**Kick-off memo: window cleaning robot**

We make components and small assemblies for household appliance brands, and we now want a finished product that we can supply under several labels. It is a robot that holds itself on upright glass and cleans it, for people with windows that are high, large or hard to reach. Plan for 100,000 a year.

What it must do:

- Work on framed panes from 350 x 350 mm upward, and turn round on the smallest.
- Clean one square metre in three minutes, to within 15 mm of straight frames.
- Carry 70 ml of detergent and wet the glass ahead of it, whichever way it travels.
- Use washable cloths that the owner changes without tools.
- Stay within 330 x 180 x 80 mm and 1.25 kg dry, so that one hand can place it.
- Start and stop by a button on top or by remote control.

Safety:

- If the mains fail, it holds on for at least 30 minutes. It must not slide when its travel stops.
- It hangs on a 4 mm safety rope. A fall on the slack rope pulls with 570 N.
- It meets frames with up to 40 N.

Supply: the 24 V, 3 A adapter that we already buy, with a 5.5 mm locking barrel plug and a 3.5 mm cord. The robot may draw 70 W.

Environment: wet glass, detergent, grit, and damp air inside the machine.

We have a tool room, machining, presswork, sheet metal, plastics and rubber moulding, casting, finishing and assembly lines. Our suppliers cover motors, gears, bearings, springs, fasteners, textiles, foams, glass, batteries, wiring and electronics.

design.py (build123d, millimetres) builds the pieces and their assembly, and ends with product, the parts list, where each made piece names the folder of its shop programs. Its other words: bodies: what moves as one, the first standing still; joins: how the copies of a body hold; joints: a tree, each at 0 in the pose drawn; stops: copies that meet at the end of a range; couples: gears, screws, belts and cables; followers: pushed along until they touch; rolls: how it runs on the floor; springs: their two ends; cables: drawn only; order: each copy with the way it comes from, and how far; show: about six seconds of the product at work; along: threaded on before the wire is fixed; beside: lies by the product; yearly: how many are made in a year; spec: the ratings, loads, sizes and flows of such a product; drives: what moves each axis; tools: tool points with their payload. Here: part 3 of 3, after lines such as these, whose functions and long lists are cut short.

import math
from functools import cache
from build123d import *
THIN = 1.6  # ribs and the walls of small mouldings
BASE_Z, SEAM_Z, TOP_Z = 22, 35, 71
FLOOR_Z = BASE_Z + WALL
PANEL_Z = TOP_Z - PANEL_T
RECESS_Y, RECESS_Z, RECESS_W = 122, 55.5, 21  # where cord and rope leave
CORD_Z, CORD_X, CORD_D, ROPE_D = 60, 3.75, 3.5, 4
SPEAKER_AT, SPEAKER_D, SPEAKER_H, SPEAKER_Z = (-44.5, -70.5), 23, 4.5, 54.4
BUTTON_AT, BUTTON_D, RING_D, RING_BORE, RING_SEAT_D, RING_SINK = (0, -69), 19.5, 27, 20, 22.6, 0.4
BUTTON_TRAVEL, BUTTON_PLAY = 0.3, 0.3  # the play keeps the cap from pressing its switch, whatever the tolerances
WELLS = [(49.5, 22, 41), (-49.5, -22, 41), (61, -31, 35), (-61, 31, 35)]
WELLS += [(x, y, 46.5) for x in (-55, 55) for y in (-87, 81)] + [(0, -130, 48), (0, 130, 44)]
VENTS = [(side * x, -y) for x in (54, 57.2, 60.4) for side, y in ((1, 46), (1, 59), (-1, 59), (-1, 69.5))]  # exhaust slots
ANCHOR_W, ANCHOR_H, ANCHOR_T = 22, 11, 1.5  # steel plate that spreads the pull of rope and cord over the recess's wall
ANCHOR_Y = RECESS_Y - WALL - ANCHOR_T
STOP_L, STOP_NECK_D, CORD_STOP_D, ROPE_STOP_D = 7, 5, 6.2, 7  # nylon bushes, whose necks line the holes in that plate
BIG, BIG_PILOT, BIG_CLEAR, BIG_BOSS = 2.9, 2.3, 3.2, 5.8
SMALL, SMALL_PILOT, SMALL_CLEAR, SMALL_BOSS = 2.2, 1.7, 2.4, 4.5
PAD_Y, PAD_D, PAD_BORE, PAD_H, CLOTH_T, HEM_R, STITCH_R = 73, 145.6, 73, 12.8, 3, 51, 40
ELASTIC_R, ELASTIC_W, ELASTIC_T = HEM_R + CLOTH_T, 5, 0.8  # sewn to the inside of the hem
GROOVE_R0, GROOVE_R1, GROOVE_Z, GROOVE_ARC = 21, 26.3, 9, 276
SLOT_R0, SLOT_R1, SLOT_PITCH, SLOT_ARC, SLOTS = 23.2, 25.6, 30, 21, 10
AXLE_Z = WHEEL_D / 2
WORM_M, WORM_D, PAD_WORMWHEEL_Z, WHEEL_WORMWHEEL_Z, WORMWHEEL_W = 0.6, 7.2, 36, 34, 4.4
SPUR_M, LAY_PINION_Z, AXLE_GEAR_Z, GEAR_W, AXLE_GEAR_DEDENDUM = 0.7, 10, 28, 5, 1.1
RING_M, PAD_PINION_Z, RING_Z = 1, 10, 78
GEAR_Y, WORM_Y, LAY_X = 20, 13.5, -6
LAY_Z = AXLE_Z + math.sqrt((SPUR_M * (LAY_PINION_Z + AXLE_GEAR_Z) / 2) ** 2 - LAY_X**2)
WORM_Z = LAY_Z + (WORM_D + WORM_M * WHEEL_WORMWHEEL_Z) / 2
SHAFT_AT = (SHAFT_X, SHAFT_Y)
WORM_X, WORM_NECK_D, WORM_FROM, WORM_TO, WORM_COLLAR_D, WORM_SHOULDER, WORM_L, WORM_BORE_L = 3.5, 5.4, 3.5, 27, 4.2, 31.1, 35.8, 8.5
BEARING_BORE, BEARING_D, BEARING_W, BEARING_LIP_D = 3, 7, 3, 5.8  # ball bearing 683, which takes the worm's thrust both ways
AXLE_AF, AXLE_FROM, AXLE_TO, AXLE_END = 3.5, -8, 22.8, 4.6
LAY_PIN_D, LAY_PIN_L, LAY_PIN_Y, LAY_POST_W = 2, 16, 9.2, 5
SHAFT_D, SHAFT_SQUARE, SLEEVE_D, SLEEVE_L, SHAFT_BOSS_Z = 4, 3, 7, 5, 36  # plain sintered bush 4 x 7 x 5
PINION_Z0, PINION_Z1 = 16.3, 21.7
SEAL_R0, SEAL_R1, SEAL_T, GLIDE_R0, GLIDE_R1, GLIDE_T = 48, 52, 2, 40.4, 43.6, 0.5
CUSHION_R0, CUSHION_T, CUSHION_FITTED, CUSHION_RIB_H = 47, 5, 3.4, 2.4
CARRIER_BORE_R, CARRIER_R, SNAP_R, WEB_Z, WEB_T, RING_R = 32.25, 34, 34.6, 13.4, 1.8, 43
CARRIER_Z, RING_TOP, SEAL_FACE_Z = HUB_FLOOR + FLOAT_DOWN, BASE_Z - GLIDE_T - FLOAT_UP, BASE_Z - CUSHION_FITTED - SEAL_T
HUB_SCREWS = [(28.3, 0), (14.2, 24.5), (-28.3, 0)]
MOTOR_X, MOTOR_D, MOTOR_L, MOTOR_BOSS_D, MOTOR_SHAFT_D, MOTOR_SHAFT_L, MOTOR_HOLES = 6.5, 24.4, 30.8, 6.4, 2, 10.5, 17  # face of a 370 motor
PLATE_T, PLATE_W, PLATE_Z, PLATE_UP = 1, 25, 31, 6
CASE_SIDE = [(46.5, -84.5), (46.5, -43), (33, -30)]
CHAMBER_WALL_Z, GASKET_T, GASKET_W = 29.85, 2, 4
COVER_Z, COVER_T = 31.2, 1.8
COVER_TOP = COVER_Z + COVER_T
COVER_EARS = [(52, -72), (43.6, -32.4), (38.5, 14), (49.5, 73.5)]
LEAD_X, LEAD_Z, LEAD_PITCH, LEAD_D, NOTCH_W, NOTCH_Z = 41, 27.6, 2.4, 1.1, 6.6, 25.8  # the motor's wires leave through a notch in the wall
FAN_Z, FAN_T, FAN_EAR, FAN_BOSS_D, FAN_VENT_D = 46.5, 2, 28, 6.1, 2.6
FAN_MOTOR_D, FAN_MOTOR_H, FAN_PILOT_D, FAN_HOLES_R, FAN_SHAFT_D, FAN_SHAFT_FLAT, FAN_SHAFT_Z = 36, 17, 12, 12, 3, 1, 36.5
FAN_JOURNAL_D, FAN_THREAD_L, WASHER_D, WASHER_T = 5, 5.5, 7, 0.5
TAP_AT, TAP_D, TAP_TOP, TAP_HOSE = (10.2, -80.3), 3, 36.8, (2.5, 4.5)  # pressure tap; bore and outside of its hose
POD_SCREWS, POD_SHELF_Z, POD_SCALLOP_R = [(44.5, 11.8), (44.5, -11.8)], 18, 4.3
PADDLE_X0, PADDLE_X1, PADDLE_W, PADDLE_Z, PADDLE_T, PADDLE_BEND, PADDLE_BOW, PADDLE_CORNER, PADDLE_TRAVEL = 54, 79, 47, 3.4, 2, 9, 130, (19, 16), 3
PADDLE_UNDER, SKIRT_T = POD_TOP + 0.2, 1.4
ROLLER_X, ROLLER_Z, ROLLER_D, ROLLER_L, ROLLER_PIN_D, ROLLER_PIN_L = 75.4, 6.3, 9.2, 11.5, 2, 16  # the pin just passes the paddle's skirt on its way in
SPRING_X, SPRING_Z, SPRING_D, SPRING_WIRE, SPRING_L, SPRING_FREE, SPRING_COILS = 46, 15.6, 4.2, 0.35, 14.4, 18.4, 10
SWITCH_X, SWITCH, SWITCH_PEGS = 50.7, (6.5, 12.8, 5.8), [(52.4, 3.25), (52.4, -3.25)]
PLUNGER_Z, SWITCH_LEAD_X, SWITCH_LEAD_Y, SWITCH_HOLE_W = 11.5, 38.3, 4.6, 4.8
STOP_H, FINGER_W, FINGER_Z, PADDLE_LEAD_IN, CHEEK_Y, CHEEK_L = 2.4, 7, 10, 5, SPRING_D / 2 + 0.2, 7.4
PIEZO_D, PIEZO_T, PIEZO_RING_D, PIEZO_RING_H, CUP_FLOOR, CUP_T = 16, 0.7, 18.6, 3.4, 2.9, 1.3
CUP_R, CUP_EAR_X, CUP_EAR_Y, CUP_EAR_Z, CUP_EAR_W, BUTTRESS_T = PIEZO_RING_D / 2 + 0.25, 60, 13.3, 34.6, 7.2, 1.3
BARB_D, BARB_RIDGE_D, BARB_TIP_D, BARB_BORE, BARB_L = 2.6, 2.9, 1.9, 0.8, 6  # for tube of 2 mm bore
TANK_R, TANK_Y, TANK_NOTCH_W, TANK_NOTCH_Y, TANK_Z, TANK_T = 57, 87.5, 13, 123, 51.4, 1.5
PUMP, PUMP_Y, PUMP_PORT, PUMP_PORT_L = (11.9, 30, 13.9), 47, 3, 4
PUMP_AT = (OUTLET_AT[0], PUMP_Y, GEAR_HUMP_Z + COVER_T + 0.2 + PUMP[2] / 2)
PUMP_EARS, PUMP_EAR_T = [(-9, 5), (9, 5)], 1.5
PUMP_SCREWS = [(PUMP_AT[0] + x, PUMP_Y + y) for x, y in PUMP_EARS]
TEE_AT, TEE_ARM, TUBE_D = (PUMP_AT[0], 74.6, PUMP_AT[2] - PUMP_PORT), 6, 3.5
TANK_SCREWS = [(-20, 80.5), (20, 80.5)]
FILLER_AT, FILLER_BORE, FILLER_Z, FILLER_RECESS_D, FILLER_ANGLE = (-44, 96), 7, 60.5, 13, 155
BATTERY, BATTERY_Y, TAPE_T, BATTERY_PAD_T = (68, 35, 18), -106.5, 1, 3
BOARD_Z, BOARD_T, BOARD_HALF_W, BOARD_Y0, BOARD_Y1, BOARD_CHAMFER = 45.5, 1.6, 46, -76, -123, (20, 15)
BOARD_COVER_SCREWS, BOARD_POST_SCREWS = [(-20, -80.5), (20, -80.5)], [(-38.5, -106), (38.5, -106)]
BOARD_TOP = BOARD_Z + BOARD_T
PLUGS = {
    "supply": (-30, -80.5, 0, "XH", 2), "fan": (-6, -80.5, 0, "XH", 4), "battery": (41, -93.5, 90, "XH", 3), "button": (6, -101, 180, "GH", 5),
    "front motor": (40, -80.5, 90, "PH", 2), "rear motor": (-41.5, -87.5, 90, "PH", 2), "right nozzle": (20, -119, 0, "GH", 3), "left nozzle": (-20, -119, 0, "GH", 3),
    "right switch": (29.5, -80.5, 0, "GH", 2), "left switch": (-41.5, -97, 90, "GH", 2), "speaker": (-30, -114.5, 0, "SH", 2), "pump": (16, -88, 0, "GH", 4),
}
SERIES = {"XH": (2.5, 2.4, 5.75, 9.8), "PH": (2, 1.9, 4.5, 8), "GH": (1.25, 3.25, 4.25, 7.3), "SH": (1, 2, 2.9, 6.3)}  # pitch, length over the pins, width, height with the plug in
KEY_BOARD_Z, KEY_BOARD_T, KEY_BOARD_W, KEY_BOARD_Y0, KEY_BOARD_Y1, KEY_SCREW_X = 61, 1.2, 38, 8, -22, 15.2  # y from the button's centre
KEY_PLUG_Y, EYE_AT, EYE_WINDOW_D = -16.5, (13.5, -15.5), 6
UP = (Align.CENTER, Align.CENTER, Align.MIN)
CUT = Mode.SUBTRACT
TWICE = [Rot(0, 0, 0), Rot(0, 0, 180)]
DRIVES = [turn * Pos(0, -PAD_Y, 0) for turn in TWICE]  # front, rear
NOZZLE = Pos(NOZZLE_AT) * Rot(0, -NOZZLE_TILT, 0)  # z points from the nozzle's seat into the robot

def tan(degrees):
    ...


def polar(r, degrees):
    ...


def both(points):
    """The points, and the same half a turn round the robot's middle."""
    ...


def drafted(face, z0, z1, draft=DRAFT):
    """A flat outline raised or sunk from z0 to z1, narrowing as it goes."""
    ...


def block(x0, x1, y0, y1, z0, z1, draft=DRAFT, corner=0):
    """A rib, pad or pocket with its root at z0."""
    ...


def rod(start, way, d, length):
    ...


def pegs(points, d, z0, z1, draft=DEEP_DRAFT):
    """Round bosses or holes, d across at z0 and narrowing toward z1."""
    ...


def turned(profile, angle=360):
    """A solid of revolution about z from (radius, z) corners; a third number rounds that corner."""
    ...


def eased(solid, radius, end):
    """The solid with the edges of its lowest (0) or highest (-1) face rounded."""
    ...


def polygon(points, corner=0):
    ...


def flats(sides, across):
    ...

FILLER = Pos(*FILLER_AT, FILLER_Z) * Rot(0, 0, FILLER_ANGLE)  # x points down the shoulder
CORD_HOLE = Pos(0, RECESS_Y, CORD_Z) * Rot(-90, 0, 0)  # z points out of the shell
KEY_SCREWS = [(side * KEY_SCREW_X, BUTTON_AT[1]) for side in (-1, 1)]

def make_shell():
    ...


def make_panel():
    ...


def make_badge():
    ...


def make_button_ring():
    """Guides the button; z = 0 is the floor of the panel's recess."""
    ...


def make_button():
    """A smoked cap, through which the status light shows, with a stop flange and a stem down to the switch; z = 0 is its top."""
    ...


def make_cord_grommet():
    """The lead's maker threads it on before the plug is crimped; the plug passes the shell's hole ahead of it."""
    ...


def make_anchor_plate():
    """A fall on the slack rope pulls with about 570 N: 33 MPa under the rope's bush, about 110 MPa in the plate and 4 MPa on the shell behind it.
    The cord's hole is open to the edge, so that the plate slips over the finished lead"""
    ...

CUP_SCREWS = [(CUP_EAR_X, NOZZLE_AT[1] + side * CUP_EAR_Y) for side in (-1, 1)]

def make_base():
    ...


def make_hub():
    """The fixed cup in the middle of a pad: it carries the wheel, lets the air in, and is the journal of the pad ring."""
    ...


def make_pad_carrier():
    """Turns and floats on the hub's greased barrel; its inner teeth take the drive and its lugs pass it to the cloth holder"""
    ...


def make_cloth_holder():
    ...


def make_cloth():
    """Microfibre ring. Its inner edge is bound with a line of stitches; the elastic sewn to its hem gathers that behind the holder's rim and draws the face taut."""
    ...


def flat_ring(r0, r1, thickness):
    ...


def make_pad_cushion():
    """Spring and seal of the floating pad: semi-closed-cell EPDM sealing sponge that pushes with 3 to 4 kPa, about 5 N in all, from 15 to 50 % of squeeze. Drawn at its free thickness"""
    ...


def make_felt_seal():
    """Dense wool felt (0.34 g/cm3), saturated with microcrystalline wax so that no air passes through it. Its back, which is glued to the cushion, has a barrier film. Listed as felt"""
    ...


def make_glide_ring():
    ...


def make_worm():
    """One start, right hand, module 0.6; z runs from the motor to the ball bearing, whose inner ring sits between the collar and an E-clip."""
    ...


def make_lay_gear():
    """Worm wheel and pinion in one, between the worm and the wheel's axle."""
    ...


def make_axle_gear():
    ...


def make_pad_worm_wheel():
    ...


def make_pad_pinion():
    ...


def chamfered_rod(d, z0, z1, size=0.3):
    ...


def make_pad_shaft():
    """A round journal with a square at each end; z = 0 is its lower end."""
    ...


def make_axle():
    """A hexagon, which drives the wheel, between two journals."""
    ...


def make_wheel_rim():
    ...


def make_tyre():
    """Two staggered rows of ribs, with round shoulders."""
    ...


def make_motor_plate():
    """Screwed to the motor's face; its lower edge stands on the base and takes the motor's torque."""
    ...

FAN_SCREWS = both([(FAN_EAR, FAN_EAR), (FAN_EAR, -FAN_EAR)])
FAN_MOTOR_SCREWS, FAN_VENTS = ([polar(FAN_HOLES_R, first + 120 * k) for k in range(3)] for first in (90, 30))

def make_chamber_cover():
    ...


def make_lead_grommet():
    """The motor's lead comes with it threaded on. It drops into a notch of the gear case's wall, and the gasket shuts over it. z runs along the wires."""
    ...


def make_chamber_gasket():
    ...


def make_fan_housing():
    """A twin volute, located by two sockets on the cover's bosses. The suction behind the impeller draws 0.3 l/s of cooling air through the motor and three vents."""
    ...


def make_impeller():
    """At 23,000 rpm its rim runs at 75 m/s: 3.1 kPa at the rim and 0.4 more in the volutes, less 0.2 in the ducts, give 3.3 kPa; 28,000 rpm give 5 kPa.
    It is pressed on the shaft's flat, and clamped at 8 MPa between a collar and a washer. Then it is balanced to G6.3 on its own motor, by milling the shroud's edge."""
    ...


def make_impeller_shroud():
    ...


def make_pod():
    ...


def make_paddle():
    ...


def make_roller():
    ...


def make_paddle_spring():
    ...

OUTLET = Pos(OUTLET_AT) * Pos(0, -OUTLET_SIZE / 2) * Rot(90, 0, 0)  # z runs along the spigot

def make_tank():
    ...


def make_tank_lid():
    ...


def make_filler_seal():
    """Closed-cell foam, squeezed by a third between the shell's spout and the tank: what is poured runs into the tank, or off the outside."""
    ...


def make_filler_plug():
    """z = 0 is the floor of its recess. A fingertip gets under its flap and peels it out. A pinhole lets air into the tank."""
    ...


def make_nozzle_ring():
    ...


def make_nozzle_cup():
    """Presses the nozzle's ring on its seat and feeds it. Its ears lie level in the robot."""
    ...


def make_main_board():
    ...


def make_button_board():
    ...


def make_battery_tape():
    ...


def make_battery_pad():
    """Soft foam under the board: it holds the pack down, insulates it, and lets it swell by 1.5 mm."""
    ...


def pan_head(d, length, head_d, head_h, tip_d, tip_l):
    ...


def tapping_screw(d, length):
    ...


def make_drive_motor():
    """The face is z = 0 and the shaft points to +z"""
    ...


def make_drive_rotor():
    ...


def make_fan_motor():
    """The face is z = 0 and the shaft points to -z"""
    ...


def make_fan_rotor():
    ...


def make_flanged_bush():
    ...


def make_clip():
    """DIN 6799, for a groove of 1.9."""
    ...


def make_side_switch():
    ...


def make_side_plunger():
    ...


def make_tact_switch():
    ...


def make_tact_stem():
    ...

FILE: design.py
def make_plug(name):
    """A keyed header and the plug that is pushed into it, drawn as one"""
    *_, series, pins = PLUGS[name]
    pitch, more, width, height = SERIES[series]
    with BuildPart() as plug:
        Box(pins * pitch + more, width, height - 2, align=UP)
        Box(pins * pitch + more - 1, width - 1, height, align=UP)
    return plug.part


def make_side_plug():
    with BuildPart() as plug:
        Box(5 * SERIES["PH"][0] + SERIES["PH"][1], 6, 4.8, align=UP)
        add(block(-5.4, 5.4, -5, 0, 0.6, 4.2, 0))
    return plug.part


def make_pressure_sensor():
    """It hangs under the board: z = 0 is the board's underside."""
    with BuildPart() as sensor:
        add([block(-3.5, 3.5, -3.5, 3.5, 0, -3.5, 0), chamfered_rod(TAP_D, -8.2, -3, 0.4)])
        add(pegs([(0, 0)], 1, -3, -8.2, 0), mode=CUT)
    return sensor.part


def make_battery():
    with BuildPart() as battery:
        Box(*BATTERY, align=UP)
        fillet(battery.edges().filter_by(Axis.Y), BATTERY[2] / 2 - 1)
    return battery.part


def make_speaker():
    r = SPEAKER_D / 2
    return turned([(0, -1), (r - 1.5, -0.6), (r - 1.5, 0), (r, 0), (r, -3.4), (r - 4, -3.4), (r - 4, -SPEAKER_H), (0, -SPEAKER_H)])


def make_pump():
    """Inlet above, outlet below, both toward +y"""
    with BuildPart() as pump:
        Box(*PUMP)
        fillet(pump.edges().filter_by(Axis.Y), 1.5)
        add([rod((0, PUMP[1] / 2, side * PUMP_PORT), (0, 1, 0), 2.5, PUMP_PORT_L) for side in (-1, 1)])
        (x0, y), (x1, _) = PUMP_EARS
        add(block(x0 - 2.6, x1 + 2.6, y - 2.6, y + 2.6, 0, PUMP_EAR_T, 0, 2))
        add(pegs(PUMP_EARS, SMALL_CLEAR, 0, PUMP_EAR_T, 0), mode=CUT)
    return pump.part


def make_tee():
    """It hangs in its three tubes. These are pushed over its arms, but are drawn solid and only up to their ends"""
    with BuildPart() as tee:
        for d, mode in ((2.6, Mode.ADD), (1.4, CUT)):
            add([rod((-TEE_ARM, 0, 0), (1, 0, 0), d, 2 * TEE_ARM), rod((0, 0, 0), (0, -1, 0), d - 0.1, TEE_ARM)], mode=mode)
    return tee.part


def make_lock_nut():
    """ISO 10511 M3."""
    with BuildPart() as nut:
        add([drafted(flats(6, 5.5), 0, 2.4, 0), eased(rod((0, 0, 0), (0, 0, 1), 5.2, 4), 0.5, -1)])
        add(rod((0, 0, 0), (0, 0, 1), FAN_SHAFT_D, 4), mode=CUT)
    return nut.part


def make_stop(bore_d, head_d):
    """z = 0 is the anchor plate's inner face"""
    bore, neck, head = bore_d / 2, STOP_NECK_D / 2, head_d / 2
    return turned([(bore, -ANCHOR_T), (neck, -ANCHOR_T), (neck, 0), (head, 0), (head, STOP_L, 0.5), (bore, STOP_L)])


def make_supply_socket():
    """In-line socket for a 5.5 x 2.1 barrel plug, with the thread for its locking collar"""
    return turned([(0, 0), (2.6, 0), (3.2, 8), (5.5, 10), (5.5, 26), (4.5, 26), (4.5, 32), (2.8, 32), (2.8, 22), (1, 22), (1, 30), (0, 30)])


def make_snap_hook():
    with BuildPart() as hook:
        with BuildLine() as path:
            add(polygon([(-6.5, 0), (6.5, 0), (11.5, 46), (-11.5, 46)], 6.4).outer_wire())
        with BuildSketch(Plane(path.wire() @ 0, z_dir=path.wire() % 0)):
            Circle(2.25)
        sweep(path=path.wire())
    return hook.part


# ---- Places --------------------------------------------------------------------
def along_y(x, y, z, way=1):
    return Plane((x, y, z), x_dir=(0, 0, 1), z_dir=(0, way, 0)).location


def toward_worm(x, x_dir):
    return Plane((x, WORM_Y, WORM_Z), x_dir=x_dir, z_dir=(-1, 0, 0)).location


def upright(points, z):
    return [Pos(x, y, z) for x, y in points]


def hanging(points, z):
    return [Pos(x, y, z) * Rot(180, 0, 0) for x, y in points]


def spot(place, *point):
    return (place * Pos(*point)).position


def way(place, *direction):
    return spot(place, *direction) - place.position


def plug_place(name):
    return Pos(*PLUGS[name][:2], BOARD_TOP) * Rot(0, 0, PLUGS[name][2])


MOTOR = toward_worm(MOTOR_X, (0, -1, 0))

WORM = toward_worm(WORM_X, (0, 0, -1))
KEY_BOARD = Pos(*BUTTON_AT, KEY_BOARD_Z)
KEY_TOP = KEY_BOARD * Pos(0, 0, KEY_BOARD_T)
AXLE_BUSHES = [along_y(0, AXLE_FROM - 0.1, AXLE_Z, -1), along_y(0, AXLE_TO + 0.1, AXLE_Z)]
SOCKET = Plane((-44, 160, 5.5), z_dir=(-1, 0, 0)).location
HOOK = Pos(-30, 176, 2.25) * Rot(0, 0, 80)
LEAD_GROMMET = Plane((CASE_SIDE[0][0], WORM_Y, LEAD_Z), x_dir=(0, 1, 0), z_dir=(1, 0, 0)).location
HANDS = ("right", "left")


# ---- Leads ---------------------------------------------------------------------
def lead(d, finish, *corners):
    """A cable through these corners, which are rounded to a little over three diameters."""
    points = [Vector(corner) for corner in corners]
    ways = [(b - a).normalized() for a, b in zip(points, points[1:])]
    through = [(points[0], ways[0])]
    for corner, a, b in zip(points[1:], ways, ways[1:]):
        setback = 3.3 * d * tan(a.get_angle(b) / 2)
        through += [(corner - a * setback, a), (corner + b * setback, b)]
    through.append((points[-1], ways[-1]))
    return {"d": d, "finish": finish, "through": [["body", [round(v, 2) for v in p], [round(v, 3) for v in w]] for p, w in through]}


def pin(name, k):
    """Where the wire of pin k leaves a plug of the main board."""
    *_, series, pins = PLUGS[name]
    pitch, _, _, height = SERIES[series]
    return spot(plug_place(name), (k - (pins - 1) / 2) * pitch, 0, height)


def to_plug(name, k, z=59.3):
    end = pin(name, k)
    return [(end.X, end.Y, z), end]


COLOURS = ["red plastic", "black plastic", "yellow plastic", "blue plastic", "white plastic"]


def harness():
    cables, loft_z, rope_y = [], 59.3, ANCHOR_Y - STOP_L
    cables.append(lead(CORD_D, "black rubber", (-CORD_X, rope_y, CORD_Z), (-CORD_X, 143, CORD_Z), (-16, 160, 5.5), SOCKET.position))
    cables.append(lead(ROPE_D, "black fabric", (CORD_X, rope_y, CORD_Z), (CORD_X, 144, CORD_Z), (-9, 170, 2.25), spot(HOOK, 0, 0, 0)))
    cables.append(lead(8.5, "black fabric", (CORD_X, rope_y - 10, CORD_Z), (CORD_X, rope_y - 0.1, CORD_Z)))  # the rope's stopper knot
    for k, side in enumerate((-1, 1)):
        red_black, s = COLOURS[k], side * 0.8
        cables.append(lead(1.5, red_black, (-CORD_X + s, rope_y, CORD_Z), (-CORD_X + s, 70, CORD_Z), (-23 + s, 25, 62), (-23 + s, -25, 62), (-27 + s, -66, 62), *to_plug("supply", k, 62)))
        front = [(51.5 - s, -59.5 + side * 1.2, 42), (48 + side * 0.3, -80.5 + side, 50), (47, -80.5 + side, loft_z)]
        rear = [(-51.5, 59.5 - side * 1.2, 37), (-47 + s, 39, 37), (-31 + s, 37, loft_z), (-27 + s, -40, loft_z), (-26.5 + s, -87.5 + side, loft_z)]
        for drive, name, on_the_way in ((DRIVES[0], "front motor", front), (DRIVES[1], "rear motor", rear)):
            y = WORM_Y + side * LEAD_PITCH / 2
            out = [(LEAD_X, WORM_Y + side * MOTOR_HOLES / 2, WORM_Z), (LEAD_X, y, LEAD_Z), (52, y, LEAD_Z)]
            cables.append(lead(LEAD_D, red_black, *(spot(drive, *p) for p in out), *on_the_way, *to_plug(name, k)))
        for turn, hand, to_switch_plug, lane in ((TWICE[0], "right", [(29.5 + s, -45, loft_z)], 33), (TWICE[1], "left", [(-23 + s, -45, loft_z), (-23 + s, -97 + s, loft_z)], -19)):
            y = side * SWITCH_LEAD_Y
            rise = [(SWITCH_X - 2.5, y, PLUNGER_Z + 1), (SWITCH_LEAD_X, y, PLUNGER_Z + 3.5), (SWITCH_LEAD_X, y, loft_z)]
            cables.append(lead(1, COLOURS[4 - 3 * k], *(spot(turn, *p) for p in rise), *to_switch_plug, *to_plug(f"{hand} switch", k)))
            disc = [spot(turn * NOZZLE, x, side * 0.45, 1.2) for x in (PIEZO_D / 2 - 0.2, 11.9)]
            climb = [(59, 35 + s, 44.5), (36.5, 28 + s, 46.5), (36.5, 28 + s, 62)]
            along = [(lane * 1.1 + s, y, z) for y, z in ((-58, 64), (-95, 64))]
            cables.append(lead(0.7, red_black, *disc, *(spot(turn, *p) for p in climb), *along, *to_plug(f"{hand} nozzle", 2 * k)))
        # The shell's leads are about 150 long and lie in a loop, so that they are plugged in while it stands on its side by the base.
        x, y, z = SPEAKER_AT[0] + SPEAKER_D / 2, SPEAKER_AT[1] - side / 2, SPEAKER_Z - 2.6
        loop = [(x - 0.1, y, z), (-27 + s, y, z), (-27 + s, -26, z), (-24 + s, -26, 57.5), (-21 + s, -76, 57.5), (-24 + s, -100, 57.5)]
        cables.append(lead(0.8, red_black, *loop, *to_plug("speaker", k, 57.5)))
        x, y, z = PUMP_AT[0] + side, PUMP_Y - PUMP[1] / 2, PUMP_AT[2]
        cables.append(lead(0.8, red_black, (x, y, z), (x, y - 6, z), (24 + side, 12, 64), (24 + side, -45, 64), (24 + side, -78, loft_z), *to_plug("pump", 3 * k)))
    for k in range(4):  # fan and battery: thin-wall wire of AWG 24, for 3.5 A
        x, z = pin("fan", k).X, FAN_Z + FAN_T + 3.5
        cables.append(lead(1, COLOURS[k], (x, -math.sqrt((FAN_MOTOR_D / 2) ** 2 - x * x), z), (x, -29, z), (x, -45, 60.3), *to_plug("fan", k, 60.3)))
    for k in range(3):
        y, z, x = pin("battery", k).Y, FLOOR_Z + TAPE_T + BATTERY[2] / 2 + 0.5, BOARD_HALF_W + 1.8
        cables.append(lead(1, COLOURS[k], (BATTERY[0] / 2, y, z), (x, y, z), (x, y, 60.5), *to_plug("battery", k, 60.5)))
    for k in range(5):
        s, z = (k - 2) * SERIES["GH"][0], 58
        start = spot(KEY_TOP, (k - 2) * SERIES["PH"][0], KEY_PLUG_Y - 5, 2.4)
        loop = [(s - 1, -115, start.Z), (s - 1, -115, z), (s - 1, -96, z), (3 + s, -84, z), (3 + s, -48 - s, z), (16 - s, -48 - s, z), (10 - s, -84, z)]
        cables.append(lead(1, COLOURS[k], start, *loop, *to_plug("button", k, z)))
    # Silicone tubes 2 x 3.5: from the tank to the pump, and from the pump through the tee to both nozzles
    (x, y, z), ports = TEE_AT, PUMP_Y + PUMP[1] / 2 + PUMP_PORT_L
    spigot, inlet_z = spot(OUTLET, 0, 0, BARB_L - 0.5), PUMP_AT[2] + PUMP_PORT
    cables.append(lead(TUBE_D, "clear", spigot, (x, 104, spigot.Z), (x, 90, inlet_z), (x, ports, inlet_z)))
    cables.append(lead(TUBE_D, "clear", (x, ports, z), (x, y - TEE_ARM, z)))
    tip = CUP_FLOOR + CUP_T + BARB_L
    for side, turn, bends, last in ((1, TWICE[0], [(42, y, z)], 54), (-1, TWICE[1], [(-55, y, z), (-54, 52, 42), (-48, 10, 42)], -17)):
        end, knee = (spot(turn * NOZZLE, 0, 0, along) for along in (tip, tip + 12))
        cables.append(lead(TUBE_D, "clear", (x + side * TEE_ARM, y, z), *bends, (knee.X, last, knee.Z), knee, end))
    return cables


if __name__ == "__main__":
    big, small, small_long = tapping_screw(BIG, 9.5), tapping_screw(SMALL, 6.5), tapping_screw(SMALL, 9.5)
    m3, m2_5 = pan_head(3, 4, 5.6, 2.4, 2.3, 0.36), pan_head(2.5, 5, 5, 2.1, 1.9, 0.3)
    hub, carrier, holder, cloth, felt, glide = make_hub(), make_pad_carrier(), make_cloth_holder(), make_cloth(), make_felt_seal(), make_glide_ring()
    axle, rim, tyre, axle_gear, lay_gear = make_axle(), make_wheel_rim(), make_tyre(), make_axle_gear(), make_lay_gear()
    shaft, pinion, worm_wheel, worm, plate = make_pad_shaft(), make_pad_pinion(), make_pad_worm_wheel(), make_worm(), make_motor_plate()
    motor, rotor, bush, sleeve = make_drive_motor(), make_drive_rotor(), make_flanged_bush(), flat_ring(SHAFT_D / 2, SLEEVE_D / 2, SLEEVE_L)
    lay_pin, roller_pin = chamfered_rod(LAY_PIN_D, 0, LAY_PIN_L, 0.2), chamfered_rod(ROLLER_PIN_D, 0, ROLLER_PIN_L, 0.15)
    pod, paddle, roller, spring, switch, plunger = make_pod(), make_paddle(), make_roller(), make_paddle_spring(), make_side_switch(), make_side_plunger()
    ring, cup, piezo = make_nozzle_ring(), make_nozzle_cup(), rod((0, 0, 0), (0, 0, 1), PIEZO_D, PIEZO_T)
    lead_grommet, cushion, elastic, clip = make_lead_grommet(), make_pad_cushion(), flat_ring(ELASTIC_R, ELASTIC_R + ELASTIC_W, ELASTIC_T), make_clip()
    outer_ring, inner_ring = flat_ring(2.2, BEARING_D / 2, BEARING_W), flat_ring(BEARING_BORE / 2, 2.15, BEARING_W)
    motor_plug, nozzle_plug, switch_plug = (make_plug(name) for name in ("front motor", "right nozzle", "right switch"))
    assembly = Compound(children=[
        Location() * make_base(),  # Base-1
        Location() * make_shell(),  # Shell-1
        Pos(0, 0, PANEL_Z) * make_panel(),  # Panel-1
        Pos(0, 0, PANEL_Z) * make_badge(),  # Badge-1
        Pos(*BUTTON_AT, PANEL_Z) * make_button_ring(),  # Button ring-1
        Pos(*BUTTON_AT, TOP_Z) * make_button(),  # Button-1
        KEY_BOARD * make_button_board(),  # Button board-1
        KEY_TOP * make_tact_switch(),  # Button switch-1
        KEY_TOP * make_tact_stem(),  # Button switch stem-1
        KEY_TOP * Pos(0, KEY_PLUG_Y) * make_side_plug(),  # Button board plug-1
        Pos(*SPEAKER_AT, SPEAKER_Z) * make_speaker(),  # Speaker-1
        CORD_HOLE * make_cord_grommet(),  # Cord grommet-1
        CORD_HOLE * Pos(0, 0, ANCHOR_Y - RECESS_Y) * make_anchor_plate(),  # Anchor plate-1
        along_y(-CORD_X, ANCHOR_Y, CORD_Z, -1) * make_stop(CORD_D, CORD_STOP_D),  # Cord stop-1
        along_y(CORD_X, ANCHOR_Y, CORD_Z, -1) * make_stop(ROPE_D, ROPE_STOP_D),  # Rope stop-1
        SOCKET * make_supply_socket(),  # Supply socket-1
        HOOK * make_snap_hook(),  # Snap hook-1
        *[drive * hub for drive in DRIVES],  # Hub
        *[drive * carrier for drive in DRIVES],  # Pad carrier
        *[drive * holder for drive in DRIVES],  # Cloth holder
        *[drive * cloth for drive in DRIVES],  # Cloth
        *[drive * Pos(0, 0, PAD_H - CLOTH_T - ELASTIC_T) * elastic for drive in DRIVES],  # Cloth elastic
        *[drive * Pos(0, 0, BASE_Z - CUSHION_FITTED) * cushion for drive in DRIVES],  # Pad cushion
        *[drive * Pos(0, 0, SEAL_FACE_Z) * felt for drive in DRIVES],  # Felt seal
        *[drive * Pos(0, 0, BASE_Z - GLIDE_T) * glide for drive in DRIVES],  # Glide ring
        *[drive * along_y(0, 0, AXLE_Z) * axle for drive in DRIVES],  # Axle
        *[drive * along_y(0, 0, AXLE_Z) * rim for drive in DRIVES],  # Wheel rim
        *[drive * along_y(0, 0, AXLE_Z) * tyre for drive in DRIVES],  # Tyre
        *[drive * along_y(0, GEAR_Y, AXLE_Z) * axle_gear for drive in DRIVES],  # Axle gear
        *[drive * place * bush for drive in DRIVES for place in AXLE_BUSHES],  # Flanged bush
        *[drive * along_y(LAY_X, WORM_Y, LAY_Z) * lay_gear for drive in DRIVES],  # Lay gear
        *[drive * along_y(LAY_X, LAY_PIN_Y, LAY_Z) * lay_pin for drive in DRIVES],  # Lay pin
        *[drive * Pos(*SHAFT_AT, z) * sleeve for drive in DRIVES for z in (BASE_Z, SHAFT_BOSS_Z - SLEEVE_L)],  # Plain bush
        *[drive * Pos(*SHAFT_AT, PINION_Z0) * shaft for drive in DRIVES],  # Pad shaft
        *[drive * Pos(*SHAFT_AT, PINION_Z0) * pinion for drive in DRIVES],  # Pad pinion
        *[drive * Pos(*SHAFT_AT, WORM_Z) * worm_wheel for drive in DRIVES],  # Pad worm wheel
        *[drive * WORM * worm for drive in DRIVES],  # Worm
        *[drive * WORM * Pos(0, 0, WORM_SHOULDER) * outer_ring for drive in DRIVES],  # Worm bearing
        *[drive * WORM * Pos(0, 0, WORM_SHOULDER) * inner_ring for drive in DRIVES],  # Worm bearing inner ring
        *[drive * WORM * Pos(0, 0, WORM_SHOULDER + BEARING_W) * clip for drive in DRIVES],  # Worm clip
        *[drive * MOTOR * motor for drive in DRIVES],  # Drive motor
        *[drive * MOTOR * rotor for drive in DRIVES],  # Drive rotor
        *[drive * MOTOR * plate for drive in DRIVES],  # Motor plate
        *[drive * MOTOR * Pos(side * MOTOR_HOLES / 2, 0, PLATE_T) * m3 for drive in DRIVES for side in (-1, 1)],  # Motor screw
        *[drive * LEAD_GROMMET * lead_grommet for drive in DRIVES],  # Lead grommet
        Pos(0, 0, COVER_Z - GASKET_T) * make_chamber_gasket(),  # Chamber gasket-1
        Location() * make_chamber_cover(),  # Chamber cover-1
        Location() * make_fan_housing(),  # Fan housing-1
        Location() * make_impeller(),  # Impeller-1
        Location() * make_impeller_shroud(),  # Impeller shroud-1
        Pos(0, 0, FAN_Z + FAN_T) * make_fan_motor(),  # Fan motor-1
        Pos(0, 0, FAN_Z + FAN_T) * make_fan_rotor(),  # Fan rotor-1
        Pos(0, 0, FAN_SHAFT_Z - WASHER_T) * flat_ring(1.6, WASHER_D / 2, WASHER_T),  # Impeller washer-1
        Pos(0, 0, FAN_SHAFT_Z - WASHER_T) * Rot(180, 0, 0) * make_lock_nut(),  # Impeller nut-1
        *[place * m2_5 for place in hanging(FAN_MOTOR_SCREWS, FAN_Z)],  # Fan motor screw
        *[turn * pod for turn in TWICE],  # Pod
        *[turn * paddle for turn in TWICE],  # Paddle
        *[turn * along_y(ROLLER_X, 0, ROLLER_Z) * roller for turn in TWICE],  # Roller
        *[turn * along_y(ROLLER_X, -ROLLER_PIN_L / 2, ROLLER_Z) * roller_pin for turn in TWICE],  # Roller pin
        *[turn * Pos(SPRING_X, 0, SPRING_Z) * Rot(0, 90, 0) * spring for turn in TWICE],  # Paddle spring
        *[turn * switch for turn in TWICE],  # Side switch
        *[turn * plunger for turn in TWICE],  # Side switch plunger
        *[turn * NOZZLE * ring for turn in TWICE],  # Nozzle ring
        *[turn * NOZZLE * Pos(0, 0, 1.2) * piezo for turn in TWICE],  # Nozzle disc
        *[turn * NOZZLE * cup for turn in TWICE],  # Nozzle cup
        Location() * make_tank(),  # Tank-1
        Location() * make_tank_lid(),  # Tank lid-1
        Pos(PUMP_AT) * make_pump(),  # Pump-1
        Pos(TEE_AT) * make_tee(),  # Hose tee-1
        Pos(*FILLER_AT, TANK_Z + TANK_T) * make_filler_seal(),  # Filler seal-1
        FILLER * make_filler_plug(),  # Filler plug-1
        Pos(0, BATTERY_Y, FLOOR_Z) * make_battery_tape(),  # Battery tape-1
        Pos(0, BATTERY_Y, FLOOR_Z + TAPE_T) * make_battery(),  # Battery-1
        Pos(0, BATTERY_Y, FLOOR_Z + TAPE_T + BATTERY[2]) * make_battery_pad(),  # Battery pad-1
        Pos(0, 0, BOARD_Z) * make_main_board(),  # Main board-1
        Pos(*TAP_AT, BOARD_Z) * make_pressure_sensor(),  # Pressure sensor-1
        Pos(*TAP_AT, COVER_TOP + 0.5) * flat_ring(TAP_HOSE[0] / 2, TAP_HOSE[1] / 2, 8),  # Pressure hose-1
        plug_place("supply") * make_plug("supply"),  # Supply plug-1
        plug_place("battery") * make_plug("battery"),  # Battery plug-1
        plug_place("fan") * make_plug("fan"),  # Fan plug-1
        plug_place("button") * make_plug("button"),  # Button plug-1
        plug_place("pump") * make_plug("pump"),  # Pump plug-1
        plug_place("speaker") * make_plug("speaker"),  # Speaker plug-1
        *[plug_place(f"{end} motor") * motor_plug for end in ("front", "rear")],  # Two-pin plug
        *[plug_place(f"{hand} nozzle") * nozzle_plug for hand in HANDS],  # Nozzle plug
        *[plug_place(f"{hand} switch") * switch_plug for hand in HANDS],  # Switch plug
        *[drive * place * big for drive in DRIVES for place in upright(HUB_SCREWS, FLOOR_Z)],  # Hub screw
        *[place * big for place in upright(both(COVER_EARS), COVER_TOP)],  # Cover screw
        *[place * big for place in upright(FAN_SCREWS, FAN_Z + FAN_T)],  # Fan screw
        *[place * big for place in upright(TANK_SCREWS, TANK_Z + TANK_T)],  # Tank screw
        *[place * big for place in upright(BOARD_COVER_SCREWS + BOARD_POST_SCREWS, BOARD_TOP)],  # Board screw
        *[place * big for x, y, z in WELLS for place in hanging([(x, y)], z - 2)],  # Shell screw
        *[place * small for place in upright(both(CUP_SCREWS), CUP_EAR_Z + THIN)],  # Nozzle screw
        *[place * small for place in upright(PUMP_SCREWS, PUMP_AT[2] + PUMP_EAR_T)],  # Pump screw
        *[place * small for place in hanging(KEY_SCREWS, KEY_BOARD_Z)],  # Button board screw
        *[place * small_long for place in hanging(both(POD_SCREWS), POD_SHELF_Z)],  # Pod screw
    ])


# ---- The product ---------------------------------------------------------------
def made(name, material, finish, **more):
    return {name: {"folder": name.lower().replace(" ", "_"), "material": material, "finish": finish, **more}}


def bought(name, what, finish, material, grams, **more):
    return {name: {"bought": what, "finish": finish, "material": material, "grams": grams, **more}}


def copies(name, count, first=1):
    return [f"{name}-{n}" for n in range(first, first + count)]


def put(names, direction, travel):
    return {"put": [names] if isinstance(names, str) else names, "from": list(direction), "travel": travel}


def hinge(name, place, on="body"):
    return {"name": name, "type": "hinge", "on": on, "moves": name, "at": list(place.position), "axis": list(way(place, 0, 0, 1))}


def slide(name, at, axis, travel, **more):
    return {"name": name, "type": "slide", "on": "body", "moves": name, "at": list(at), "axis": list(axis), "range": travel, **more}


def tapped(points, d, pitch, depth):
    return [{"male": False, "d": d, "pitch": pitch, "from": [x, y, 0], "to": [x, y, depth]} for x, y in points]


ABOVE, BELOW = (0, 0, 1), (0, 0, -1)
BLACK, WHITE, YELLOW, NATURAL, MILKY = "#222326 plastic", "#f1f1f1 plastic", "#f2d500 plastic", "#e9e6dc plastic", "#e8e8e8 plastic"
DRIVE_MOTOR = "DC motor 370, 24 V 8 W, 6000 rpm, 12 mN m rated, 50 mN m stall, knurled shaft"
FAN_MOTOR = "vented brushless fan motor 36 x 17 with speed-regulating driver, two ball bearings, speed signal, 12 to 26 V 40 W, input limited to 2.8 A, 28000 rpm from 14 V and 23000 from 12 V, 14 mN m"
SIDE_SWITCH, BUTTON_SWITCH = "detector switch 12.8 x 6.5 x 5.8, 3 mm travel, sprung, 30 V 0.1 A", "tactile switch 6 x 6 x 3.5, 5.2 N, 12 V 50 mA"
FAN_THREAD_END = FAN_SHAFT_Z - FAN_THREAD_L - FAN_Z - FAN_T
PAD_RATIO = RING_Z / PAD_PINION_Z
STROKE = 240 * PAD_RATIO * PAD_WORMWHEEL_Z

pieces = (
    made("Base", "ABS", YELLOW) | made("Shell", "ABS", WHITE) | made("Panel", "PC", "#1c1d20 plastic") | made("Badge", "aluminium 5052-H32", "#8b8d90 paint")
    | made("Button ring", "ABS", YELLOW) | made("Button", "PC", "#2a2b30 plastic") | made("Cord grommet", "rubber EPDM", "black rubber")
    | made("Anchor plate", "stainless steel 304", "stainless steel") | made("Lead grommet", "rubber EPDM", "black rubber")
    | made("Hub", "PC-ABS", BLACK) | made("Pad carrier", "acetal (POM)", BLACK) | made("Cloth holder", "ABS", BLACK) | made("Cloth", "fabric", "white fabric")
    | made("Pad cushion", "foam", "black foam") | made("Felt seal", "felt", "grey felt") | made("Glide ring", "PET", WHITE)
    | made("Axle", "stainless steel 304", "stainless steel") | made("Wheel rim", "acetal (POM)", BLACK) | made("Tyre", "silicone", "#303032 rubber")
    | made("Axle gear", "PA6", NATURAL) | made("Lay gear", "acetal (POM)", WHITE) | made("Pad worm wheel", "acetal (POM)", WHITE)
    | made("Pad shaft", "stainless steel 304", "stainless steel") | made("Pad pinion", "PA6", NATURAL)
    | made("Worm", "brass C360", "brass") | made("Motor plate", "galvanised steel DX51D", "zinc steel")
    | made("Chamber gasket", "foam", "black foam") | made("Chamber cover", "ABS", BLACK) | made("Fan housing", "PC-ABS", BLACK)
    | made("Impeller", "PC", "#55585c plastic") | made("Impeller shroud", "PC", "#55585c plastic")
    | made("Pod", "ABS", "#2e2f33 plastic") | made("Paddle", "ABS", "#2e2f33 plastic") | made("Roller", "acetal (POM)", "#3a3b3f plastic")
    | made("Paddle spring", "stainless steel 304", "stainless steel")
    | made("Nozzle ring", "silicone", MILKY) | made("Nozzle cup", "ABS", WHITE) | made("Tank", "ABS", NATURAL) | made("Tank lid", "ABS", NATURAL)
    | made("Filler plug", "silicone", MILKY) | made("Filler seal", "foam", "black foam") | made("Battery tape", "foam", "black foam") | made("Battery pad", "foam", "black foam")
    | made("Main board", "FR4", "green plastic") | made("Button board", "FR4", "green plastic")
    | bought("Drive motor", DRIVE_MOTOR, "zinc steel", "steel", 42, threads=tapped([(-MOTOR_HOLES / 2, 0), (MOTOR_HOLES / 2, 0)], 3, 0.5, -4))
    | bought("Drive rotor", DRIVE_MOTOR, "steel", "steel", 18)
    | bought("Fan motor", FAN_MOTOR, "zinc steel", "steel", 66, threads=tapped(FAN_MOTOR_SCREWS, 2.5, 0.45, 4.5))
    | bought("Fan rotor", FAN_MOTOR, "steel", "steel", 18, threads=[{"male": True, "d": FAN_SHAFT_D, "pitch": 0.5, "from": [0, 0, FAN_THREAD_END], "to": [0, 0, FAN_THREAD_END + FAN_THREAD_L + 1]}])
    | bought("Flanged bush", "oil-filled flanged bush 3 x 5 x 4", "bronze", "sintered bronze", 0.5) | bought("Plain bush", "oil-filled bush 4 x 7 x 5", "bronze", "sintered bronze", 0.9)
    | bought("Side switch", SIDE_SWITCH, "black plastic", "PA6", 0.6) | bought("Side switch plunger", SIDE_SWITCH, "red plastic", "acetal (POM)", 0.05)
    | bought("Button switch", BUTTON_SWITCH, "steel", "PA6", 0.25) | bought("Button switch stem", BUTTON_SWITCH, "black plastic", "PA6", 0.03)
    | bought("Nozzle disc", "ultrasonic mesh atomiser disc 16 mm, 110 kHz, 1.5 W, 3.3 nF, 200 ohm, 0.7 ml/min", "stainless steel", "stainless steel 316", 0.7)
    | bought("Speaker", "speaker 23 mm, 8 ohm 0.8 W", "black plastic", "ABS", 3.5)
    | bought("Battery", "lithium-ion battery pack 14.8 V 0.65 Ah, 4 cells, with protection board and thermistor", "blue plastic", "PVC", 76)
    | bought("Pressure sensor", "gauge pressure sensor XGZP6859D, -10 to 0 kPa, 3.3 V", "black plastic", "PPS-GF40", 0.4)
    | bought("Pressure hose", "silicone tube 2.5 x 4.5, 8 long", MILKY, "silicone", 0.1)
    | bought("Pump", "micro peristaltic pump 30 x 14 x 12 with gear motor and two ears, 3.3 V 0.13 W, 0.45 ml/min, 50 kPa", "black plastic", "acetal (POM)", 11)
    | bought("Hose tee", "hose tee for 2 mm tube", WHITE, "PP", 0.07)
    | bought("Supply plug", "JST XH 2-pin header and plug, 3 A", WHITE, "PA6", 0.5) | bought("Two-pin plug", "JST PH 2-pin header and plug, 2 A", WHITE, "PA6", 0.25)
    | bought("Battery plug", "JST XH 3-pin header and plug, 3 A", WHITE, "PA6", 0.7) | bought("Fan plug", "JST XH 4-pin header and plug, 3 A", WHITE, "PA6", 0.9)
    | bought("Switch plug", "JST GH 2-pin surface-mount header and plug, 1 A", WHITE, "PA6", 0.15) | bought("Nozzle plug", "JST GH 3-pin surface-mount header and plug, 1 A", WHITE, "PA6", 0.2)
    | bought("Pump plug", "JST GH 4-pin surface-mount header and plug, 1 A", WHITE, "PA6", 0.25) | bought("Speaker plug", "JST SH 2-pin surface-mount header and plug, 1 A", WHITE, "PA6", 0.1)
    | bought("Cloth elastic", "knitted elastic 5 wide, sewn to a ring 220 long", "white fabric", "fabric", 0.8)
    | bought("Button plug", "JST GH 5-pin surface-mount header and plug, 1 A", WHITE, "PA6", 0.3) | bought("Button board plug", "JST PH 5-pin side-entry header and plug, 2 A", WHITE, "PA6", 0.6)
    | bought("Supply socket", "in-line DC socket 5.5 x 2.1 with locking thread, 24 V 3 A", "black plastic", "PVC", 8)
    | bought("Cord stop", "hinged two-part strain-relief bush for a 3.5 cord and a 5.2 hole", "black plastic", "PA6", 0.2) | bought("Rope stop", "shoulder bush 4 x 5 x 1.5, head 7 x 7", "white plastic", "PA6", 0.2)
    | bought("Roller pin", "knurled pin 2 x 16", "stainless steel", "stainless steel 304", 0.4) | bought("Snap hook", "snap hook 50 x 4.5", "chrome", "steel", 15)
    | {"Lay pin": {"bought": "ISO2338 2x16"}, "Impeller nut": {"bought": "ISO10511 M3"}, "Impeller washer": {"bought": "ISO7089 M3"}}
    | {"Worm bearing": {"bought": "BEARING 683"}, "Worm bearing inner ring": {"bought": "BEARING 683"}, "Worm clip": {"bought": "DIN6799 1.9"}}
    | {"Motor screw": {"bought": "ISO7045 M3x4"}, "Fan motor screw": {"bought": "ISO7045 M2.5x5"}}  # both with a locking patch on the thread
    | {f"{name} screw": {"bought": "TAPPING 2.9x9.5"} for name in ("Hub", "Cover", "Fan", "Tank", "Board", "Shell")}
    | {f"{name} screw": {"bought": "TAPPING 2.2x6.5"} for name in ("Nozzle", "Pump", "Button board")} | {"Pod screw": {"bought": "TAPPING 2.2x9.5", "finish": "blackened steel"}}
)
board_plugs = [f"{name} plug-1" for name in ("Supply", "Battery", "Fan", "Button", "Pump", "Speaker")] + [copy for name in ("Two-pin", "Nozzle", "Switch") for copy in copies(f"{name} plug", 2)]
# The switch's stem isn't fast to the button: its own dome keeps it up against the cap
bodies = {"body": ["Base-1"], "fan": ["Fan rotor-1", "Impeller-1", "Impeller shroud-1", "Impeller washer-1", "Impeller nut-1"], "button": ["Button-1", "Button switch stem-1"]}
joints = [hinge("fan", Pos(0, 0, FAN_Z)), slide("button", (*BUTTON_AT, TOP_Z), BELOW, [-BUTTON_PLAY, BUTTON_TRAVEL], holds_by=["Button switch stem-1", "Button switch-1"])]
stops = [{"joint": "button", "at": -BUTTON_PLAY, "between": ["Button-1", "Button ring-1"]}, {"joint": "button", "at": BUTTON_TRAVEL, "between": ["Button switch stem-1", "Button switch-1"]}]
joins = [
    ["Panel-1", "Shell-1", "glue"], ["Badge-1", "Shell-1", "glue"], ["Button ring-1", "Shell-1", "glue"], ["Speaker-1", "Shell-1", "glue"],
    ["Chamber gasket-1", "Chamber cover-1", "glue"], ["Impeller shroud-1", "Impeller-1", "weld"], ["Impeller-1", "Fan rotor-1", "press"],
    ["Filler seal-1", "Tank lid-1", "glue"], ["Battery pad-1", "Battery-1", "glue"],
    ["Tank lid-1", "Tank-1", "weld"], ["Filler plug-1", "Shell-1", "press"], ["Battery tape-1", "Base-1", "glue"], ["Battery-1", "Battery tape-1", "glue"],
    ["Button switch-1", "Button board-1", "solder"], ["Button board plug-1", "Button board-1", "solder"], ["Pressure hose-1", "Chamber cover-1", "press"],
    ["Cord grommet-1", "Shell-1", "press"],
    *([copy, "Main board-1", "solder"] for copy in ("Pressure sensor-1", *board_plugs)),
]
couples, followers, springs, order = [], [], [], [{"put": ["Base-1"]}]
drives = [{"joint": "fan", "by": ["Fan motor-1", "Fan rotor-1"], "rated": 0.014, "peak": 0.03, "speed": 168000}]

for n, (end, drive) in enumerate(zip(("front", "rear"), DRIVES), 1):
    inward, outward, to_motor = way(drive, 0, 1, 0), way(drive, 0, -1, 0), way(drive, 1, 0, 0)
    bushes, sleeves = copies("Flanged bush", 2, 2 * n - 1), copies("Plain bush", 2, 2 * n - 1)
    bodies |= {
        f"{end} pad": [f"Pad carrier-{n}", f"Cloth holder-{n}", f"Cloth-{n}", f"Cloth elastic-{n}"], f"{end} pad shaft": [f"Pad shaft-{n}", f"Pad pinion-{n}", f"Pad worm wheel-{n}"],
        f"{end} worm": [f"Drive rotor-{n}", f"Worm-{n}", f"Worm bearing inner ring-{n}", f"Worm clip-{n}"],
        f"{end} lay gear": [f"Lay gear-{n}"], f"{end} wheel": [f"Axle-{n}", f"Wheel rim-{n}", f"Tyre-{n}", f"Axle gear-{n}"],
    }
    joints += [
        hinge(f"{end} pad", drive * Pos(0, 0, WEB_Z)),  # its cushion takes up the end float between the hub's lip and the glide ring
        hinge(f"{end} pad shaft", drive * Pos(*SHAFT_AT, COVER_Z)), hinge(f"{end} worm", drive * WORM),
        hinge(f"{end} lay gear", drive * along_y(LAY_X, WORM_Y, LAY_Z)), hinge(f"{end} wheel", drive * along_y(0, 0, AXLE_Z)),
    ]
    couples += [
        {"follows": f"{end} pad shaft", "drive": f"{end} worm", "ratio": 1 / PAD_WORMWHEEL_Z, "between": [f"Pad worm wheel-{n}", f"Worm-{n}"]},
        {"follows": f"{end} pad", "drive": f"{end} pad shaft", "ratio": 1 / PAD_RATIO, "between": [f"Pad carrier-{n}", f"Pad pinion-{n}"]},
        {"follows": f"{end} lay gear", "drive": f"{end} worm", "ratio": 1 / WHEEL_WORMWHEEL_Z, "between": [f"Lay gear-{n}", f"Worm-{n}"]},
        {"follows": f"{end} wheel", "drive": f"{end} lay gear", "ratio": -LAY_PINION_Z / AXLE_GEAR_Z, "between": [f"Axle gear-{n}", f"Lay gear-{n}"]},
    ]
    # Climbing at 3.3 kPa, the pad asks 0.48 N m (cloth 0.37, seal 0.06, journal 0.05). The tyre pulls 9.1 N (weight 5.7, the cloth's drag 3.4), which is 0.43 of its 21 N;
    # where it slips, the fan goes to 5 kPa and 0.29 is enough. The motor gives 7.7 mN m, 9 at 5 kPa, and 15 with the grease gone. The peak is the driver's current limit.
    drives.append({"joint": f"{end} worm", "by": [f"Drive motor-{n}", f"Drive rotor-{n}"], "rated": 0.012, "peak": 0.018, "speed": 36000})
    joins += [[sleeve_, "Base-1", "press"] for sleeve_ in sleeves] + [[f"{name}-{n}", "Base-1", "glue"] for name in ("Pad cushion", "Glide ring")]
    joins += [[f"{a}-{n}", f"{b}-{n}", how] for a, b, how in (
        ("Pad pinion", "Pad shaft", "press"), ("Pad worm wheel", "Pad shaft", "press"), ("Worm", "Drive rotor", "press"), ("Wheel rim", "Axle", "press"),
        ("Axle gear", "Axle", "press"), ("Tyre", "Wheel rim", "press"), ("Cloth holder", "Pad carrier", "snap"),
        ("Felt seal", "Pad cushion", "glue"), ("Cloth elastic", "Cloth", "sew"), ("Worm bearing inner ring", "Worm", "press"),
    )]
    order += [
        put(sleeves[0], BELOW, 12), put(sleeves[1], ABOVE, 12), put([f"Pad cushion-{n}", f"Glide ring-{n}"], BELOW, 15), put(f"Felt seal-{n}", BELOW, 15),
        {"group": f"{end} shaft", "steps": [{"put": [f"Pad shaft-{n}"]}, put(f"Pad pinion-{n}", BELOW, 10)]}, put(f"@{end} shaft", BELOW, 35), put(f"Pad worm wheel-{n}", ABOVE, 15),
        {"group": f"{end} rim", "steps": [{"put": [f"Wheel rim-{n}"]}, put(f"Tyre-{n}", outward, 20)]},
        {"group": f"{end} wheel set", "steps": [{"put": [f"Axle-{n}"]}, put(f"@{end} rim", outward, 25), put(f"Axle gear-{n}", inward, 15), put(bushes[0], outward, 8), put(bushes[1], inward, 8)]},
        {"group": f"{end} lay shaft", "steps": [{"put": [f"Lay gear-{n}"]}, put(f"Lay pin-{n}", inward, 20)]},
        {"group": f"{end} hub", "steps": [{"put": [f"Hub-{n}"]}, put(f"@{end} wheel set", ABOVE, 30), put(f"@{end} lay shaft", ABOVE, 20), put(f"Pad carrier-{n}", ABOVE, 35)]},
        put(f"@{end} hub", BELOW, 30), put(copies("Hub screw", 3, 3 * n - 2), ABOVE, 15),
        {"group": f"{end} motor", "steps": [
            {"put": [f"Drive motor-{n}", f"Drive rotor-{n}"]}, put(f"Motor plate-{n}", -to_motor, 15), put(copies("Motor screw", 2, 2 * n - 1), -to_motor, 10),
            put(f"Worm-{n}", -to_motor, 12), put([f"Worm bearing-{n}", f"Worm bearing inner ring-{n}"], -to_motor, 8), put(f"Worm clip-{n}", ABOVE, 8)]},
        put(f"@{end} motor", ABOVE, 30), put(f"Lead grommet-{n}", ABOVE, 10),
    ]

order += [
    {"group": "cover", "steps": [{"put": ["Chamber cover-1"]}, put("Chamber gasket-1", BELOW, 10), put("Pressure hose-1", ABOVE, 8)]},
    put("@cover", ABOVE, 40), put(copies("Cover screw", 8), ABOVE, 15),
    {"group": "impeller", "steps": [{"put": ["Impeller-1"]}, put("Impeller shroud-1", BELOW, 8)]},
    {"group": "blower", "steps": [
        {"put": ["Fan housing-1"]}, put(["Fan motor-1", "Fan rotor-1"], ABOVE, 20), put(copies("Fan motor screw", 3), BELOW, 20), put("@impeller", BELOW, 20),
        put("Impeller washer-1", BELOW, 12), put("Impeller nut-1", BELOW, 12)]},
    put("@blower", ABOVE, 35), put(copies("Fan screw", 4), ABOVE, 15), put("Pump-1", ABOVE, 15), put(copies("Pump screw", 2), ABOVE, 12),
]

for n, (hand, turn) in enumerate(zip(HANDS, TWICE), 1):
    out, across, back = way(turn, 1, 0, 0), way(turn, 0, 1, 0), way(turn * NOZZLE, 0, 0, 1)
    bodies |= {f"{hand} paddle": [f"Paddle-{n}", f"Roller pin-{n}"], f"{hand} roller": [f"Roller-{n}"], f"{hand} plunger": [f"Side switch plunger-{n}"]}
    joints += [
        slide(f"{hand} paddle", spot(turn, PADDLE_X0, 0, PADDLE_UNDER + PADDLE_T / 2), -out, [0, PADDLE_TRAVEL]),
        slide(f"{hand} plunger", spot(turn, SWITCH_X + SWITCH[0], 0, PLUNGER_Z), -out, [0, PADDLE_TRAVEL + 0.3]),
        hinge(f"{hand} roller", turn * along_y(ROLLER_X, 0, ROLLER_Z), f"{hand} paddle"),
    ]
    stops += [{"joint": f"{hand} paddle", "at": at, "between": [f"Paddle-{n}", f"Pod-{n}"]} for at in (0, PADDLE_TRAVEL)]
    followers.append({"joint": f"{hand} plunger", "between": [f"Side switch plunger-{n}", f"Paddle-{n}"], "toward": -1})
    springs.append({"copy": f"Paddle spring-{n}", "from": ["body", list(spot(turn, SPRING_X, 0, SPRING_Z))], "to": [f"{hand} paddle", list(spot(turn, SPRING_X + SPRING_L, 0, SPRING_Z))]})
    joins += [[f"Roller pin-{n}", f"Paddle-{n}", "press"], [f"Side switch-{n}", f"Pod-{n}", "glue"]]
    order += [
        {"group": f"{hand} disc", "steps": [{"put": [f"Nozzle disc-{n}"]}, put(f"Nozzle ring-{n}", -back, 8)]},
        {"group": f"{hand} nozzle", "steps": [{"put": [f"Nozzle cup-{n}"]}, put(f"@{hand} disc", -back, 8)]}, put(f"@{hand} nozzle", ABOVE, 25),
        {"group": f"{hand} feeler", "steps": [{"put": [f"Paddle-{n}"]}, put(f"Roller-{n}", BELOW, 15), put(f"Roller pin-{n}", across, 30)]},
        {"group": f"{hand} pod", "steps": [{"put": [f"Pod-{n}"]}, put([f"Side switch-{n}", f"Side switch plunger-{n}"], ABOVE, 20), put(f"Paddle spring-{n}", ABOVE, 12),
            {"put": [f"@{hand} feeler"], "path": [[0, 0, STOP_H], list(out * PADDLE_LEAD_IN), [0, 0, 22]]}]},
        put(f"@{hand} pod", BELOW, 25),
    ]

order += [
    put(copies("Nozzle screw", 4), ABOVE, 12), put(copies("Pod screw", 4), BELOW, 20),
    {"group": "tank", "steps": [{"put": ["Tank-1"]}, put("Tank lid-1", ABOVE, 10), put("Filler seal-1", ABOVE, 10)]}, put("@tank", ABOVE, 45), put(copies("Tank screw", 2), ABOVE, 15), put("Hose tee-1", ABOVE, 15),
    put("Battery tape-1", ABOVE, 15), put("Battery-1", ABOVE, 30), put("Battery pad-1", ABOVE, 15),
    {"group": "controller", "steps": [{"put": ["Main board-1"]}, put(board_plugs, ABOVE, 10), put("Pressure sensor-1", BELOW, 10)]},
    put("@controller", ABOVE, 25), put(copies("Board screw", 4), ABOVE, 15),
    {"group": "key", "steps": [{"put": ["Button board-1"]}, put(["Button switch-1", "Button switch stem-1"], ABOVE, 8), put("Button board plug-1", ABOVE, 8)]},
    {"group": "top", "steps": [
        {"put": ["Shell-1"]}, put("Panel-1", ABOVE, 8), put("Badge-1", ABOVE, 8), put("Button ring-1", ABOVE, 8), put("Button-1", BELOW, 40), put("@key", BELOW, 40),
        put(copies("Button board screw", 2), BELOW, 30), put("Speaker-1", BELOW, 25), put("Cord grommet-1", (0, 1, 0), 20),
        put("Anchor plate-1", BELOW, 30), put(["Cord stop-1", "Rope stop-1"], (0, -1, 0), 10)]},
    put("@top", ABOVE, 45), put(copies("Shell screw", len(WELLS)), BELOW, 45), put("Filler plug-1", ABOVE, 15),
]
for n in (1, 2):
    order += [
        {"group": f"cloth {n}", "steps": [{"put": [f"Cloth-{n}"]}, put(f"Cloth elastic-{n}", BELOW, 10)]},
        {"group": f"mop {n}", "steps": [{"put": [f"Cloth holder-{n}"]}, put(f"@cloth {n}", BELOW, 20)]}, put(f"@mop {n}", BELOW, 20),
    ]
order += [put(["Supply socket-1", "Snap hook-1"], ABOVE, 20)]

product = {
    "name": "Window cleaning robot",
    "yearly": 100000,
    "pieces": pieces,
    "bodies": bodies,
    "joins": joins,
    "joints": joints,
    "stops": stops,
    "couples": couples,
    "followers": followers,
    "springs": springs,
    "drives": drives,
    "tools": [{"on": "Tank-1", "at": [0, 105, 38], "payload_kg": 0.07}],
    "rolls": {"along": [1, 0, 0], "wheels": [["front wheel", "Tyre-1"]], "driven_by": "front wheel"},
    # Rails, all on the main board, which is varnished against the damp exhaust:
    #   VIN   24 V from the external 3 A adapter, through the supply socket, the cord, a 3 A plug and a 4 A fuse. The controller reads the whole input on a shunt and holds it to 2.9 A, slowing the drives first.
    #         It feeds the three H-bridges and the charger, so the drives stop by themselves when the mains fail. Charger and spray pause while the fan is at full speed.
    #   VSYS  VIN or the 14.8 V battery, through Schottky diodes. It feeds the fan and the step-down converter. The fan's driver draws 2.8 A at most, on 3 A plugs.
    #         Holding at 3.3 kPa, the fan moves 1.4 l/s (cloths 0.7, leak at its eye 0.7) and takes about 13.6 W with disc friction and cooling air: 0.93 A, 41 minutes on a full pack.
    #         A MOSFET connects the battery while the fan runs and for some seconds after, so that a reset can't drop it, and parts it for storage.
    #   +3V3  from VSYS by a step-down converter, 1 A: controller, gyro, pressure sensor, amplifier, pump, button board.
    # Loads and inputs:
    #   front and rear motor   a DRV8870 each, limited to 0.65 A; two wires through a grommet in the gear case's wall. The controller reads both currents, and so finds
    #                          the frame above and below, a handle or a stall. No brake or encoder: the worm locks itself, the gyro steers.
    #   fan motor              its own commutation and speed control; four wires: VSYS, ground, PWM, speed signal.
    #   right and left nozzle  one half of a DRV8871 each, with a coil and a capacitor that match it to the disc: 1.5 W at 110 kHz; two wires.
    #   pump                   a MOSFET and a diode; two wires. Its 0.45 ml a minute are the 1.4 ml for each square metre; they leave by the disc that vibrates.
    #   right and left switch  controller inputs; two wires through the base.
    #   battery                a switching charger: 0.28 A up to 16.8 V, full in under 3 hours, barred when its thermistor is too hot or cold; three wires: plus, minus, thermistor. A gauge chip tracks its charge for the check at each start.
    #   button board           stop and start button, status light, receiver of the remote; five wires. The controller stops both drives on the button, and leaves the fan running.
    #   speaker                PAM8302 amplifier; two wires. The pressure sensor sits on the board, with a hose to the chamber.
    "cables": harness(),
    "order": order,
    "beside": ["Supply socket-1", "Snap hook-1"],
    "show": [
        {"move": {"button": BUTTON_TRAVEL}, "seconds": 0.3},
        {"move": {"button": 0, "fan": 720}, "seconds": 0.5},
        {"light": True, "seconds": 0.2},
        {"move": {"front worm": -STROKE, "rear worm": STROKE, "fan": 4320}, "seconds": 2.2, "steady": True},
        {"move": {"right paddle": PADDLE_TRAVEL, "fan": 4680}, "seconds": 0.3},
        {"move": {"right paddle": 0, "fan": 5040}, "seconds": 0.3},
        {"move": {"front worm": 0, "rear worm": 0, "fan": 8640}, "seconds": 2.2, "steady": True},
        {"move": {"left paddle": PADDLE_TRAVEL, "fan": 9000}, "seconds": 0.3},
    ],
    "spec": {
        "size": [160, 292, 71], "grams": 1100, "volts": 24, "watts": 70,
        "loads": [{"on": "Anchor plate-1", "newtons": 570, "way": [0, 1, 0], "at": [CORD_X, ANCHOR_Y, CORD_Z]}, {"on": "Paddle-1", "newtons": 40, "way": [-1, 0, 0], "at": [PADDLE_X1, 0, 12]}],
        # From a slot of each hub, through the chamber and the fan, to an exhaust slot of the base
        "flows": [{"of": "air", "bar": 0.05, "in": list(spot(drive, *polar(SLOT_R0 + 1.2, -90 + SLOT_PITCH / 2), GROOVE_Z + 0.8)), "out": [*VENTS[0], BASE_Z + 1], "bore": 1.8} for drive in DRIVES],
    },
}
